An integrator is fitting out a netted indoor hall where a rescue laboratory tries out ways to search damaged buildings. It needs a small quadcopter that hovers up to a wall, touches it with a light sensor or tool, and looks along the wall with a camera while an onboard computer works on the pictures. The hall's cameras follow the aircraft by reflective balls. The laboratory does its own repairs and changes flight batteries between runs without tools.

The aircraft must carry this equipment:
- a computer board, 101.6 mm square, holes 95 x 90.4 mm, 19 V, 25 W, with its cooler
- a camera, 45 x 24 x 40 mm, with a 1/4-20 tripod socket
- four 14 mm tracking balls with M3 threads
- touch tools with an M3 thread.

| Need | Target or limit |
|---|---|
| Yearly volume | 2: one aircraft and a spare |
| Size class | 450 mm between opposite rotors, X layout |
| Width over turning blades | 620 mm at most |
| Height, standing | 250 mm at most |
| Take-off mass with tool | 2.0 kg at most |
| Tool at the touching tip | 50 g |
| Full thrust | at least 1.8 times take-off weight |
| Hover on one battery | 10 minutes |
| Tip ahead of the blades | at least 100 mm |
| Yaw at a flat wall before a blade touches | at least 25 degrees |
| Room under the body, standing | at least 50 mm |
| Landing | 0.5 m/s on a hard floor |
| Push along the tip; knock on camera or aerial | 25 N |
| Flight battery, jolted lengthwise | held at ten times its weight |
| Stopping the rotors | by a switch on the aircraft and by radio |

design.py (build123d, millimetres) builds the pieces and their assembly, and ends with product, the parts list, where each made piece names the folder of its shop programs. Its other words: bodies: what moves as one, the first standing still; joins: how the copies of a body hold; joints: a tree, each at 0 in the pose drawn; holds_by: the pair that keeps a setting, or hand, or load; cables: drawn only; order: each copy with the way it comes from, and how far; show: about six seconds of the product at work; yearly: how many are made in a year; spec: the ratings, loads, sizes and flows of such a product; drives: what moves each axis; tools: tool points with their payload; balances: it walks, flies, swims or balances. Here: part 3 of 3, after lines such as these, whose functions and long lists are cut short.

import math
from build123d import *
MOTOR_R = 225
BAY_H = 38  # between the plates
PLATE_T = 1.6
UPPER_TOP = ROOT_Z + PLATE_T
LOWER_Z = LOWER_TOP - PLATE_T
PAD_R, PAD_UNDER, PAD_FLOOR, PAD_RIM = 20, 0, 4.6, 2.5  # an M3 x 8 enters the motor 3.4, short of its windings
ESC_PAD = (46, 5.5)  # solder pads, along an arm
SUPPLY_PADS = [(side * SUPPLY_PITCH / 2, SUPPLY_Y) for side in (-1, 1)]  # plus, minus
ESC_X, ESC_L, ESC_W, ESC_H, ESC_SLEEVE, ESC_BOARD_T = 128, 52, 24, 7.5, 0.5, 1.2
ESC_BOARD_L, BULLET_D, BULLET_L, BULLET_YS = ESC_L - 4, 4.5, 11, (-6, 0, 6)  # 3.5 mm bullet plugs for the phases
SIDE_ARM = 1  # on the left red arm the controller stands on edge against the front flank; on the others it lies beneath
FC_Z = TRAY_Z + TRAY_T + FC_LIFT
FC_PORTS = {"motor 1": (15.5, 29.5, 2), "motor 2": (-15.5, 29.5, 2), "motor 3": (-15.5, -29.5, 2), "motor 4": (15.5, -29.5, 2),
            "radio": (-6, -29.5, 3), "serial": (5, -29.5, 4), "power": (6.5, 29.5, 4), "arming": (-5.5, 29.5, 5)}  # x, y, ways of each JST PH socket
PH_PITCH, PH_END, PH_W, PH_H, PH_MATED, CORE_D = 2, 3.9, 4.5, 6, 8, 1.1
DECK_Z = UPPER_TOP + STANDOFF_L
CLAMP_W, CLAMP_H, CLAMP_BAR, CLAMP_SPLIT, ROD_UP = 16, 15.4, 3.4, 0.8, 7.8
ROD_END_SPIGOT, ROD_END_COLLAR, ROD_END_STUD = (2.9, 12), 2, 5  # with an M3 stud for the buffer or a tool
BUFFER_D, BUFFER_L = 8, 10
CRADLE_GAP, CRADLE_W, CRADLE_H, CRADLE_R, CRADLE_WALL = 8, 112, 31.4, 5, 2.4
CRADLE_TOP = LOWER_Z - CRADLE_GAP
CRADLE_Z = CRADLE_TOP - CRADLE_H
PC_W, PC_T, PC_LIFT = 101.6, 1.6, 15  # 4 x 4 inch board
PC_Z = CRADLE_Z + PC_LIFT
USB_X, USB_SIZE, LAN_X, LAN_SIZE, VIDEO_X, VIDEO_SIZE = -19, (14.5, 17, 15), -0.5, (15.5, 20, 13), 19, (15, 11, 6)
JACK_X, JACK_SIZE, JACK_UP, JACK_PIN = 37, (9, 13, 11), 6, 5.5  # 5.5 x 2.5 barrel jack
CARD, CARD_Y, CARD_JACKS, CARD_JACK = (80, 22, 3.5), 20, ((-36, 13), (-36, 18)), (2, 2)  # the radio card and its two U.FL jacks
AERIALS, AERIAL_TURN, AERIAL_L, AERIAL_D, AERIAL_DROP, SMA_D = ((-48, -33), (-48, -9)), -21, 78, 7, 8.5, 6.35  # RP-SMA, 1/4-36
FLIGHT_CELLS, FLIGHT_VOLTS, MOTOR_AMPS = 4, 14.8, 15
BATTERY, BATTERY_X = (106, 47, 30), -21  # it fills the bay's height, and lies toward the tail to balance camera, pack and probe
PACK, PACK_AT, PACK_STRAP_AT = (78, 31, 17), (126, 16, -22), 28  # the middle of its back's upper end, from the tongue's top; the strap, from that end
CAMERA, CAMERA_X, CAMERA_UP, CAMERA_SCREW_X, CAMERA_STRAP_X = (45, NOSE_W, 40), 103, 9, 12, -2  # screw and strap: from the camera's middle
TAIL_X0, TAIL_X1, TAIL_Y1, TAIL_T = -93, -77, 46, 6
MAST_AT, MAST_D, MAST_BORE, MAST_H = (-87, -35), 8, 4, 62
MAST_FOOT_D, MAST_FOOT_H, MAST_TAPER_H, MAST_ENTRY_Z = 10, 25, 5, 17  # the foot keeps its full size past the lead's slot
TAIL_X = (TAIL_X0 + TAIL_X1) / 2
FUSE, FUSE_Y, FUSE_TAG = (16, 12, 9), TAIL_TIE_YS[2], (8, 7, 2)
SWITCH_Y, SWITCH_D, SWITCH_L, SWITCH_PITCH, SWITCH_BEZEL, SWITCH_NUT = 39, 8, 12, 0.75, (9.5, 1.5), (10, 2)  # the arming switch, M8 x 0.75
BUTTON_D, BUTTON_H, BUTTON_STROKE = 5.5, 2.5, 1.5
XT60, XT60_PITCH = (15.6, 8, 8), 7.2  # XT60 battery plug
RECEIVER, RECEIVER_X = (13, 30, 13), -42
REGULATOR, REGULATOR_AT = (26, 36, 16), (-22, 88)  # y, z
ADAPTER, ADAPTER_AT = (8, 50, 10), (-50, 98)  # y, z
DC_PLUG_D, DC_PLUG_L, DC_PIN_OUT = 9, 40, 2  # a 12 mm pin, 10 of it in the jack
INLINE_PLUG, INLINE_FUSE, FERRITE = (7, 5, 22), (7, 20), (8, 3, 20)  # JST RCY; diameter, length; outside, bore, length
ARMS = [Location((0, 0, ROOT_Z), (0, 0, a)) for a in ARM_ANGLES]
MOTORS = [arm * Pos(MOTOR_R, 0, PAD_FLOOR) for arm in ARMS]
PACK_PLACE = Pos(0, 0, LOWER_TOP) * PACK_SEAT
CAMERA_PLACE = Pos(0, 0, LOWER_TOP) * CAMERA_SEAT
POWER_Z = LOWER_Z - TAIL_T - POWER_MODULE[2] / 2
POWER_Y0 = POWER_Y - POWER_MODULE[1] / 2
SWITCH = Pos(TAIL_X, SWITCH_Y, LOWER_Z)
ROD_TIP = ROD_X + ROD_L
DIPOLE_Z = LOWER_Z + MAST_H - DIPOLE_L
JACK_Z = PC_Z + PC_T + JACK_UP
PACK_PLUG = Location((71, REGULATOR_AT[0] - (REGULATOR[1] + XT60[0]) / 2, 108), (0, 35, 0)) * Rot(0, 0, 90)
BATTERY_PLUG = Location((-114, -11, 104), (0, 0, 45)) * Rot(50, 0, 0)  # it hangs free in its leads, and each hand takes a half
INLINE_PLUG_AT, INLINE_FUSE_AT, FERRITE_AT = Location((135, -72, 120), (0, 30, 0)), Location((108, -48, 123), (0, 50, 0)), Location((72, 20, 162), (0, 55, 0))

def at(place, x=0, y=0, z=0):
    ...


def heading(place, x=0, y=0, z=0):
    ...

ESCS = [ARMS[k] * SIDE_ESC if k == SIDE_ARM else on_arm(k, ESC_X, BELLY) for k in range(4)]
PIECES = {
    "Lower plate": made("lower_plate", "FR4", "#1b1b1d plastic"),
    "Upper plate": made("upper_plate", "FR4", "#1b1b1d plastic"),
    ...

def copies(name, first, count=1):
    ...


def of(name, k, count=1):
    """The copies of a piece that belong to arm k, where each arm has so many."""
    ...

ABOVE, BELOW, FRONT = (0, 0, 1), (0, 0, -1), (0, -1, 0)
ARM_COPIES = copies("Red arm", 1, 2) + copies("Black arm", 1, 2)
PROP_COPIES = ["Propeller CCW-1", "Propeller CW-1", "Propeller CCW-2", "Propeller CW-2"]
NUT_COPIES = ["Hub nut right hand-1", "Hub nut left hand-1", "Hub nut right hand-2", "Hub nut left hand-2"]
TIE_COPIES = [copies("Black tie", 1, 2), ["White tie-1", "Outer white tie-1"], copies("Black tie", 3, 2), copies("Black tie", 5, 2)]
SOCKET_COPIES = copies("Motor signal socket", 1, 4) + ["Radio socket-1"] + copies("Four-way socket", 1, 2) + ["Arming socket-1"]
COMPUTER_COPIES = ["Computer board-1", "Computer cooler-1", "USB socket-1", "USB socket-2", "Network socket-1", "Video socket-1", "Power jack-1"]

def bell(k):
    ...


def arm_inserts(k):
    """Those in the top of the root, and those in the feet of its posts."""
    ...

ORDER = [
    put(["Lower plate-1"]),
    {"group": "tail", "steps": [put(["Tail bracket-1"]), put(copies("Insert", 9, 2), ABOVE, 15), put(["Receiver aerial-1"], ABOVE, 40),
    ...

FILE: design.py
JOINS = [
    # the knurled inserts are set hot, not pressed cold
    *[[insert, ARM_COPIES[k], "press"] for k in range(4) for some in arm_inserts(k) for insert in some],
    *[[spar, ARM_COPIES[k], "glue"] for k in range(4) for spar in of("Arm spar", k, 2)],
    *[[insert, "Cradle-1", "press"] for insert in copies("Insert", 1, 8)],
    *[[insert, "Tail bracket-1", "press"] for insert in copies("Insert", 9, 2)],
    *[[tie, other, "tie"] for tie, held in zip(copies("Tail tie", 1, 3), ("Power module-1", "Power module-1", "Main fuse-1")) for other in (held, "Tail bracket-1")],
    *[[tie, other, "tie"] for k in range(4) for tie in TIE_COPIES[k] for other in (ARM_COPIES[k], *of("Speed controller sleeve", k))],
    *[[f"{other}-{k}", f"Foot-{k}", "glue"] for k in range(1, 5) for other in ("Leg rod", "Rubber tip")],
    ["Probe rod-1", "Rod cap-1", "clamp"], ["Rod deck-1", "Probe rod-1", "clamp"], ["Rod sleeve-1", "Probe rod-1", "glue"], ["Rod end-1", "Probe rod-1", "glue"],
    *[[f"Leg half {hand}-{k}", f"Leg rod-{k}", "clamp"] for k in range(1, 5) for hand in ("left", "right")],
    *[[damper, other, "snap"] for damper in copies("Rubber damper", 1, 4) for other in ("Damper plate-1", "Controller tray-1")],
    *[[socket, "Controller board-1", "solder"] for socket in SOCKET_COPIES],
    ["Main fuse-1", "Power module-1", "solder"],
    ["Receiver aerial-1", "Tail bracket-1", "glue"],
    # marker bases, modules and foam stick on by adhesive tape, and peel off
    *[[base, other, "glue"] for base, other in zip(copies("Marker base", 1, 4), ("Rod cap-1", "Rod cap-1", *ARM_COPIES[2:]))],
    ["Receiver-1", "Upper plate-1", "glue"], ["Battery pad-1", "Lower plate-1", "glue"],
    ["Regulator-1", "Cradle-1", "glue"], ["Serial adapter-1", "Cradle-1", "glue"],
    *[[socket, "Computer board-1", "solder"] for socket in COMPUTER_COPIES[2:]],
    ["Computer cooler-1", "Computer board-1", "glue"],  # sold screwed on, over heat paste
    *[[f"Speed controller sleeve-{k}", f"Speed controller {part}-{k}", "glue"] for k in range(1, 5) for part in ("board", "heat plate")],  # sold shrunk on
    # each bullet is a socket on the board and a plug on the motor's lead, drawn as one
    *[[bullet, f"Speed controller board-{k + 1}", "solder"] for k in range(4) for bullet in of("Bullet plug", k, 3)],
    ["Camera lens-1", "Camera-1", "glue"],  # sold screwed in and locked at its focus
    ["Barrel plug-1", "Power jack-1", "press"],  # the jack's spring holds it, and a hand pulls it out
    # the battery's hook-and-loop strap also runs through the plate's slots, and draws it down on the foam
    ["Battery strap-1", "Flight battery-1", "tie"],
    ["Pack strap-1", "Computer battery-1", "tie"], ["Pack strap-1", "Nose bracket-1", "tie"],
    ["Camera strap-1", "Camera-1", "tie"], ["Camera strap-1", "Nose bracket-1", "tie"],
]


def headings(spots, start, end):
    """A lead's direction at each of its points; start and end are those at the two terminals."""
    runs = [(b - a).normalized() for a, b in zip(spots, spots[1:])]
    return [way.normalized() for way in (Vector(start), *(a + b for a, b in zip(runs, runs[1:])), Vector(end))]


def lead(d, colour, points, start, end, place=Location()):
    """A lead on the frame through these points."""
    spots, turn = [Vector(p) for p in points], Location((0, 0, 0), place.orientation)
    return {"d": d, "finish": f"{colour} rubber",
            "through": [["frame", list((place * Pos(p)).position), list((turn * Pos(w)).position)] for p, w in zip(spots, headings(spots, start, end))]}

def ribbon(colours, points, start, across):
    """Signal cores side by side, from a terminal where they lie along across, twisting evenly down into a socket of the flight controller."""
    spots, sides = [Vector(p) for p in points], [Vector(across)]
    ways = headings(spots, start, BELOW)
    for way in ways:
        sides.append((sides[-1] - way * sides[-1].dot(way)).normalized())
    twist = sides[-1].get_signed_angle(Vector(1, 0, 0), Vector(BELOW)) / (len(spots) - 1)
    sides = [side.rotate(Axis((0, 0, 0), way), k * twist) * CORE_D for k, (side, way) in enumerate(zip(sides[1:-1], ways))] + [Vector(PH_PITCH, 0, 0)]
    return [lead(CORE_D, colour, [p + side * (k - (len(colours) - 1) / 2) for p, side in zip(spots, sides)], start, BELOW) for k, colour in enumerate(colours)]


def port(name, up=0, along=0):
    x, y, _ = FC_PORTS[name]
    return x + along, y, FC_Z + PLATE_T + PH_MATED + 1 + up


def on_esc(k, x, y, up=0):
    """A point by the middle plane of speed controller k, in its arm's frame."""
    return at(ARMS[k].inverse() * ESCS[k], x, y, up - ESC_H / 2)


def arm_leads(k):
    """Phases, supply pair and signal pair of one speed controller."""
    side, pad, land, tip = (-1, -1, 1, -1)[k], ESC_PAD[1], 1 - ESC_BOARD_L / 2, ESC_BOARD_L / 2 + BULLET_L
    inward, lanes = heading(ARMS[k].inverse() * ESCS[k], -1), (-2.4, 2.2, 3.8)
    if k == SIDE_ARM:  # the phases sag under the arm; the supply pair goes round the post
        under = [[(168 + w / 3, v + w / 6, -10.5), (160 + w / 3, w - 1, -15.5 - w / 6), (151, -13 + w / 2, -13.5 - w / 2), on_esc(k, tip, w)] for v, w in zip(lanes, BULLET_YS)]
        runs = [([on_esc(k, land, -s * 4 + 3, -0.6), (73, -21, s * 3 - 10), (58, -22, s * 3 - 23), (ESC_PAD[0] + 1, s * 2 - 15, s * 3 - 32), (ESC_PAD[0], s * pad, 1.1 - BAY_H)], (0, 1, -0.3 - 0.3 * s)) for s in (1, -1)]
        signal = [on_esc(k, land, -8, -0.3), (74, -19.5, 7), (62, -17, 23)]
    else:
        under = [[(170.5, (2 * v + w) / 3, -8.6), on_esc(k, tip, w)] for v, w in zip(lanes, BULLET_YS)]
        runs = [([on_esc(k, land, s * pad, -0.6), (93, s * 5, -15.5), (76, s * 4, -27), (58, s * 4, -35.5), (ESC_PAD[0], s * pad, 1.1 - BAY_H)], (-1, 0, 0)) for s in (1, -1)]
        signal = [on_esc(k, land, side * 9, -0.3), (96, side * 11.5, -13.5), (87, side * 19, -10), (81, side * 20, 3), (64, side * 15, 22)]
    phases = [lead(1.6, "black", [(MOTOR_R - 8, y, PAD_FLOOR + 4.6), (MOTOR_R - 15, y, 7.4), (192, v, 7.8), (182, v, 7.4), (175.5, v, 0.5), *way], (-1, 0, -0.45), inward, ARMS[k])
              for y, v, way in zip((-1.8, 0, 1.8), lanes, under)]
    supply = [lead(2.2, colour, run, inward, end, ARMS[k]) for (run, end), colour in zip(runs, ("red", "black"))]
    x, y, _ = port(f"motor {k + 1}")
    cores = ribbon(("white", "black"), [*(at(ARMS[k], *p) for p in signal), (x * 1.4, y * 1.17, port("radio", 7)[2]), port(f"motor {k + 1}")], heading(ESCS[k], -1), heading(ESCS[k], y=-1.1 if y > 0 else 1.1))
    return [*phases, *supply, *cores]


def plug_end(end, x):
    return at(INLINE_PLUG_AT, x, 0, end * INLINE_PLUG[2] / 2)


def fuse_end(end, x):
    return at(INLINE_FUSE_AT, x, 0, end * INLINE_FUSE[1] / 2)


def xt60_end(end, side):
    return at(BATTERY_PLUG, side * XT60_PITCH / 2, end * 1.5 * XT60[1])


def pigtail(socket, jack, turn_y, lift):
    """From an aerial's socket along the board's underside, back round its edge and over it to the radio card."""
    x, y = socket
    inner, edge, low, high = -43.5 - lift / 2, -PC_W / 2 - 1.5, CRADLE_Z + 11.5 - lift, PC_Z + PC_T + CARD[2] + CARD_JACK[1] / 2
    return lead(1.2, "black", [(x, y, CRADLE_Z + 6), (x + 1.5, y + 4, low), (inner, y + 12, low), (inner, y + 20, low), (inner, turn_y - 12, low), (inner, turn_y - 5, low),
                               ((inner + edge) / 2, turn_y, low), (edge, turn_y - 5, low + 1),
                               (edge, jack[1] + 10, PC_Z + 2), (edge + 4, jack[1] + 1.5, high), (jack[0] - CARD_JACK[0] / 2, jack[1], high)], ABOVE, (1, 0, 0))


# Flight rail: flight battery, 14.8 V, 60 A peak, through the XT60 (the isolator), the power module and the 60 A fuse to the lower plate, 12 AWG.
#   The flight controller lands at 14 V, and holds the throttle down to 15 A a motor.
#   Rotors 1 to 4: each from its pad pair by 16 AWG to its 30 A speed controller, and by three phase leads with bullet plugs to the motor, 15 A.
#   They have no brakes or encoders.
# Stop: the four signals pass a gate chip, which is open only while the arming switch is closed and the processor feeds it. Releasing the switch,
#   the radio's kill channel or a reset by the watchdog cuts the drives. The switch's lamp and the buzzer tell armed, failsafe and low battery.
# Logic rail: power module, 5 V 3 A, with voltage and current sense, four cores to the flight controller (gyroscope, accelerometer, compass, barometer, log).
#   From its sockets, in limp silicone wire with slack: two cores to each speed controller, three to the receiver, four to the serial adapter,
#   four, in a five-way plug, to the arming switch and its lamp. It flies indoors, where the markers give the position.
# Computer rail: computer battery, 11.1 V 3 A, by the red RCY plug to the regulator; 19 V 1.4 A through a soldered fuse to the barrel plug; the blower is the computer's own.
#   USB, 5 V 0.5 A each: camera (one unbroken lead) and serial adapter. Coaxial leads: two aerials to the radio card, one from the receiver into the mast.
# The power leads are drawn core by core, USB and coaxial leads as one, and their small plugs are left out
REAR_USB, SUPPLY_Z, BATTERY_TAIL = (USB_X, PC_W / 2 - 8, PC_Z + 2.5), LOWER_Z - 1.8, BATTERY_X - BATTERY[0] / 2
MAIN_CORES, PACK_CORES = (("#c8401e", -1), ("black", 1)), (("#a02030", 1.5), ("black", -1.5))
CABLES = [
    *[one for k in range(4) for one in arm_leads(k)],
    *[lead(3.6, colour, [(BATTERY_TAIL, 4 + 2.5 * s, 131), (-100 + 2.5 * s, 4 + 2.5 * s, 131), (-113 + 2.5 * s, 4 + 2.5 * s, 129), (-120.5 + 2.5 * s, 2.5 * s, 122), xt60_end(1, s)], (-1, 0, 0), heading(BATTERY_PLUG, y=-1)) for colour, s in MAIN_CORES],
    *[lead(3.6, colour, [xt60_end(-1, s), (-97 + 3 * s, -31 + 2 * s, 85), (-88 + 3.6 * s, -47, 92), (TAIL_X + 3.6 * s, -43, 106), (TAIL_X + s * XT60_PITCH / 2, POWER_Y0, POWER_Z)],
           heading(BATTERY_PLUG, y=-1), (0, 1, 0)) for colour, s in MAIN_CORES],
    lead(3.6, "red", [(TAIL_X + FUSE_TAG[0] / 2, FUSE_Y + FUSE[1] / 2 + 3, POWER_Z), (-60, 25, CRADLE_TOP + 3), (-32, 24, CRADLE_TOP + 4), (*SUPPLY_PADS[0], SUPPLY_Z)], (1, 0, 0), (1, 0.6, 0)),
    lead(3.6, "black", [(TAIL_X1, -6, POWER_Z + 1.5), (-58, -1, CRADLE_TOP + 3.5), (-12, 17, CRADLE_TOP + 4), (*SUPPLY_PADS[1], SUPPLY_Z)], (1, 0, 0.1), (1, 1, 0)),
    *ribbon(("red", "#b8642c", "#d8b040", "black"), [(TAIL_X1, -12, POWER_Z - 1.5), (-69, -6, 106.5), (-68, 24, 106.5), (-67, 38, 116), (-64, 31, 144), (-61, 28, 165), (-44, 33, 174), (-24, 43, 180), (-5, 44, 186), (5, 37, 194), port("power")], (1, 0, 0), (0, 0, 1.1)),
    *ribbon(("red", "white", "#d8b040", "black"), [at(SWITCH, z=-SWITCH_L), (TAIL_X + 4, SWITCH_Y + 4, 101), (-75, 47, 110), (-70, 31, 146), (-64, 23, 171), (-44, 28, 180), (-22, 39, 187), (-9, 36.5, 194), port("arming", along=-PH_PITCH / 2)], BELOW, (0.8, -0.8, 0)),
    *ribbon(("red", "white", "black"), [(RECEIVER_X, -RECEIVER[1] / 2, UPPER_TOP + 8), (RECEIVER_X + 1, -24, 174), (-34, -34, 190), (-20, -40, 199), (-8, -35, 196), port("radio")], FRONT, (0.9, -0.6, 0)),
    lead(1.6, "white", [(RECEIVER_X - 4, -12, UPPER_TOP + RECEIVER[2]), (-52, -13, 186), (-71, -14, 198), (-84, -17, 190), (-88, -21, 172), (-88, -25.5, 154), (MAST_AT[0], -25, 141),
                        (MAST_AT[0], -29.5, LOWER_Z + MAST_ENTRY_Z - 2), (*MAST_AT, LOWER_Z + MAST_ENTRY_Z + 5), (*MAST_AT, DIPOLE_Z)], ABOVE, ABOVE),
    *ribbon(("#d8d8dc",) * 4, [(-60, ADAPTER_AT[0] - ADAPTER[1] / 2, 103), (-56, -83, 108), (-51, -80, 128), (-48, -77, 150), (-47, -72, 175), (-39, -60, 194), (-19, -49, 200), (1, -38, 198), port("serial")], FRONT, (1.1, 0, 0)),
    lead(2.6, "black", [(-60, ADAPTER_AT[0] + ADAPTER[1] / 2, 103), (-61, 40, 101), (-52, 66, 97), (-30, 72, 95), (USB_X, 58, REAR_USB[2] - 3.9), (*REAR_USB[:2], REAR_USB[2] - 3.9)], (0, 1, 0), FRONT),
    lead(2.6, "#701c28", [at(CAMERA_PLACE, 6, 6, CAMERA[2]), (104, 5, 180), (90, 17, 176), *(at(FERRITE_AT, z=k * FERRITE[2] / 2) for k in (1.2, 0.6, -0.6, -1.2)), (57, 23, 145), (64, 30, 133), (75, 38, 114),
                          (52, 66, 104), (-4, 72, 103), (USB_X, 58, REAR_USB[2] + 3.9), (*REAR_USB[:2], REAR_USB[2] + 3.9)], heading(CAMERA_PLACE, z=1), FRONT),
    pigtail(AERIALS[0], CARD_JACKS[1], 38, 0), pigtail(AERIALS[1], CARD_JACKS[0], 33, 3),
    *[lead(2, colour, [at(PACK_PLACE, 0, u - 4, 11), at(PACK_PLACE, -8, u - 4, 19), at(PACK_PLACE, 0, u + 2, 30), (117, -19 + u, 121), (133, -40, 130 + u), (143 + u, -62, 139 + u), plug_end(1, u)],
           heading(PACK_PLACE, -1), heading(INLINE_PLUG_AT, z=-1)) for colour, u in PACK_CORES],
    *[lead(2, colour, [plug_end(-1, u), (119 + u / 2, -68, 101 - u), (106, -64, 93 - u), (93, -57 - u, 93 - u), at(PACK_PLUG, -2.4 * u, -1.5 * XT60[1])], heading(INLINE_PLUG_AT, z=-1), heading(PACK_PLUG, y=1))
      for colour, u in PACK_CORES],
    *[lead(1.6, colour, [(CRADLE_W / 2 + REGULATOR[0], -24 - u, 91), (97, -28 - u, 90), (106, -32 - u, 99), (112, -33 - u, 115), (119 - u, -34, 129), (122 - u, -42, 135 + u / 2), fuse_end(1, -u)], (1, 0, 0), heading(INLINE_FUSE_AT, z=-1))
      for colour, u in PACK_CORES],
    *[lead(1.6, colour, [fuse_end(-1, u), (88 + u, -58, 112 - u / 2), (66 + u, -90, 110), (48, -108 - u, JACK_Z + 1), (JACK_X - u / 2, -PC_W / 2 - DC_PIN_OUT - DC_PLUG_L - 5, JACK_Z)], heading(INLINE_FUSE_AT, z=-1), (0, 1, 0))
      for colour, u in PACK_CORES],
]

FULL_SPEED, FULL_THRUST = 8200 * 6, 8.5  # degrees a second; newtons of one rotor
KNOCK = 25  # newtons, one and a half times the aircraft's weight
BATTERY_JOLT = 32  # newtons, ten times the flight battery's weight
SENSES = (1, -1, 1, -1)


def spin(*turns):
    """Each rotor so many turns on from the start, in its own sense."""
    return {f"rotor {k + 1}": 360 * n * sense for k, (n, sense) in enumerate(zip(turns, SENSES))}


product = {
    "name": "Quadcopter search and rescue drone",
    "yearly": 2,  # a laboratory builds one aircraft and a spare
    "pieces": PIECES,
    "bodies": {"frame": ["Lower plate-1"], "arming button": ["Arming button-1"], **{f"rotor {k + 1}": [*bell(k), PROP_COPIES[k], NUT_COPIES[k]] for k in range(4)}},
    "joins": JOINS,
    "joints": [{"name": f"rotor {k + 1}", "type": "hinge", "on": "frame", "moves": f"rotor {k + 1}", "at": list(MOTORS[k].position), "axis": [0, 0, 1]} for k in range(4)]
    + [{"name": "arming", "type": "slide", "on": "frame", "moves": "arming button", "at": list(SWITCH.position), "axis": list(BELOW), "range": [0, BUTTON_STROKE], "holds_by": ["Arming switch-1", "Arming button-1"]}],
    # 920 rpm/V is 0.0104 N m/A: 11 A steady, 15 A for a minute. Hover takes 0.067 N m at 5800 rpm.
    # Full speed, for seconds, takes 0.135 N m and 13.5 A: 8.9 V of back voltage and 3.5 V of losses, of the 14 V that the battery ends at
    "drives": [{"joint": f"rotor {k + 1}", "by": of("Stator core", k) + of("Flux ring", k), "rated": 0.11, "peak": 0.15, "speed": FULL_SPEED, "brake": False} for k in range(4)],
    "tools": [{"on": "Probe rod-1", "at": [ROD_TIP + ROD_END_COLLAR + BUFFER_L, 0, DECK_Z + ROD_UP], "payload_kg": 0.05}],
    "balances": True,
    "cables": CABLES,
    "order": ORDER,
    "show": [{"move": {"arming": BUTTON_STROKE}, "seconds": 0.3}, {"move": spin(1, 1, 1, 1), "seconds": 1}, {"move": spin(5, 5, 5, 5), "seconds": 1.4, "steady": True}, {"move": spin(8, 8, 9, 9), "seconds": 1.2, "steady": True},
             {"move": spin(12, 11, 13, 12), "seconds": 1.2, "steady": True}, {"move": spin(14, 14, 14, 14), "seconds": 1}],
    "spec": {"grams": 1620,
             "volts": FLIGHT_VOLTS, "watts": 200, "run_hours": 0.17,
             "loads": [*[{"on": nut, "newtons": FULL_THRUST, "way": list(ABOVE)} for nut in NUT_COPIES],
                       {"on": "Tail bracket-1", "newtons": KNOCK, "way": list(FRONT), "at": [*MAST_AT, LOWER_Z + MAST_H]},
                       {"on": "Computer battery-1", "newtons": KNOCK, "way": list(ABOVE), "at": list(at(PACK_PLACE, PACK[0]))},
                       {"on": "Computer battery-1", "newtons": KNOCK, "way": list(heading(PACK_PLACE, 1))},
                       *[{"on": "Flight battery-1", "newtons": BATTERY_JOLT, "way": [way, 0, 0]} for way in (-1, 1)],
                       {"on": "Probe rod-1", "newtons": KNOCK, "way": [-1, 0, 0], "at": [ROD_TIP, 0, DECK_Z + ROD_UP]},
                       {"on": "Camera-1", "newtons": KNOCK, "way": list(BELOW)}]},
}
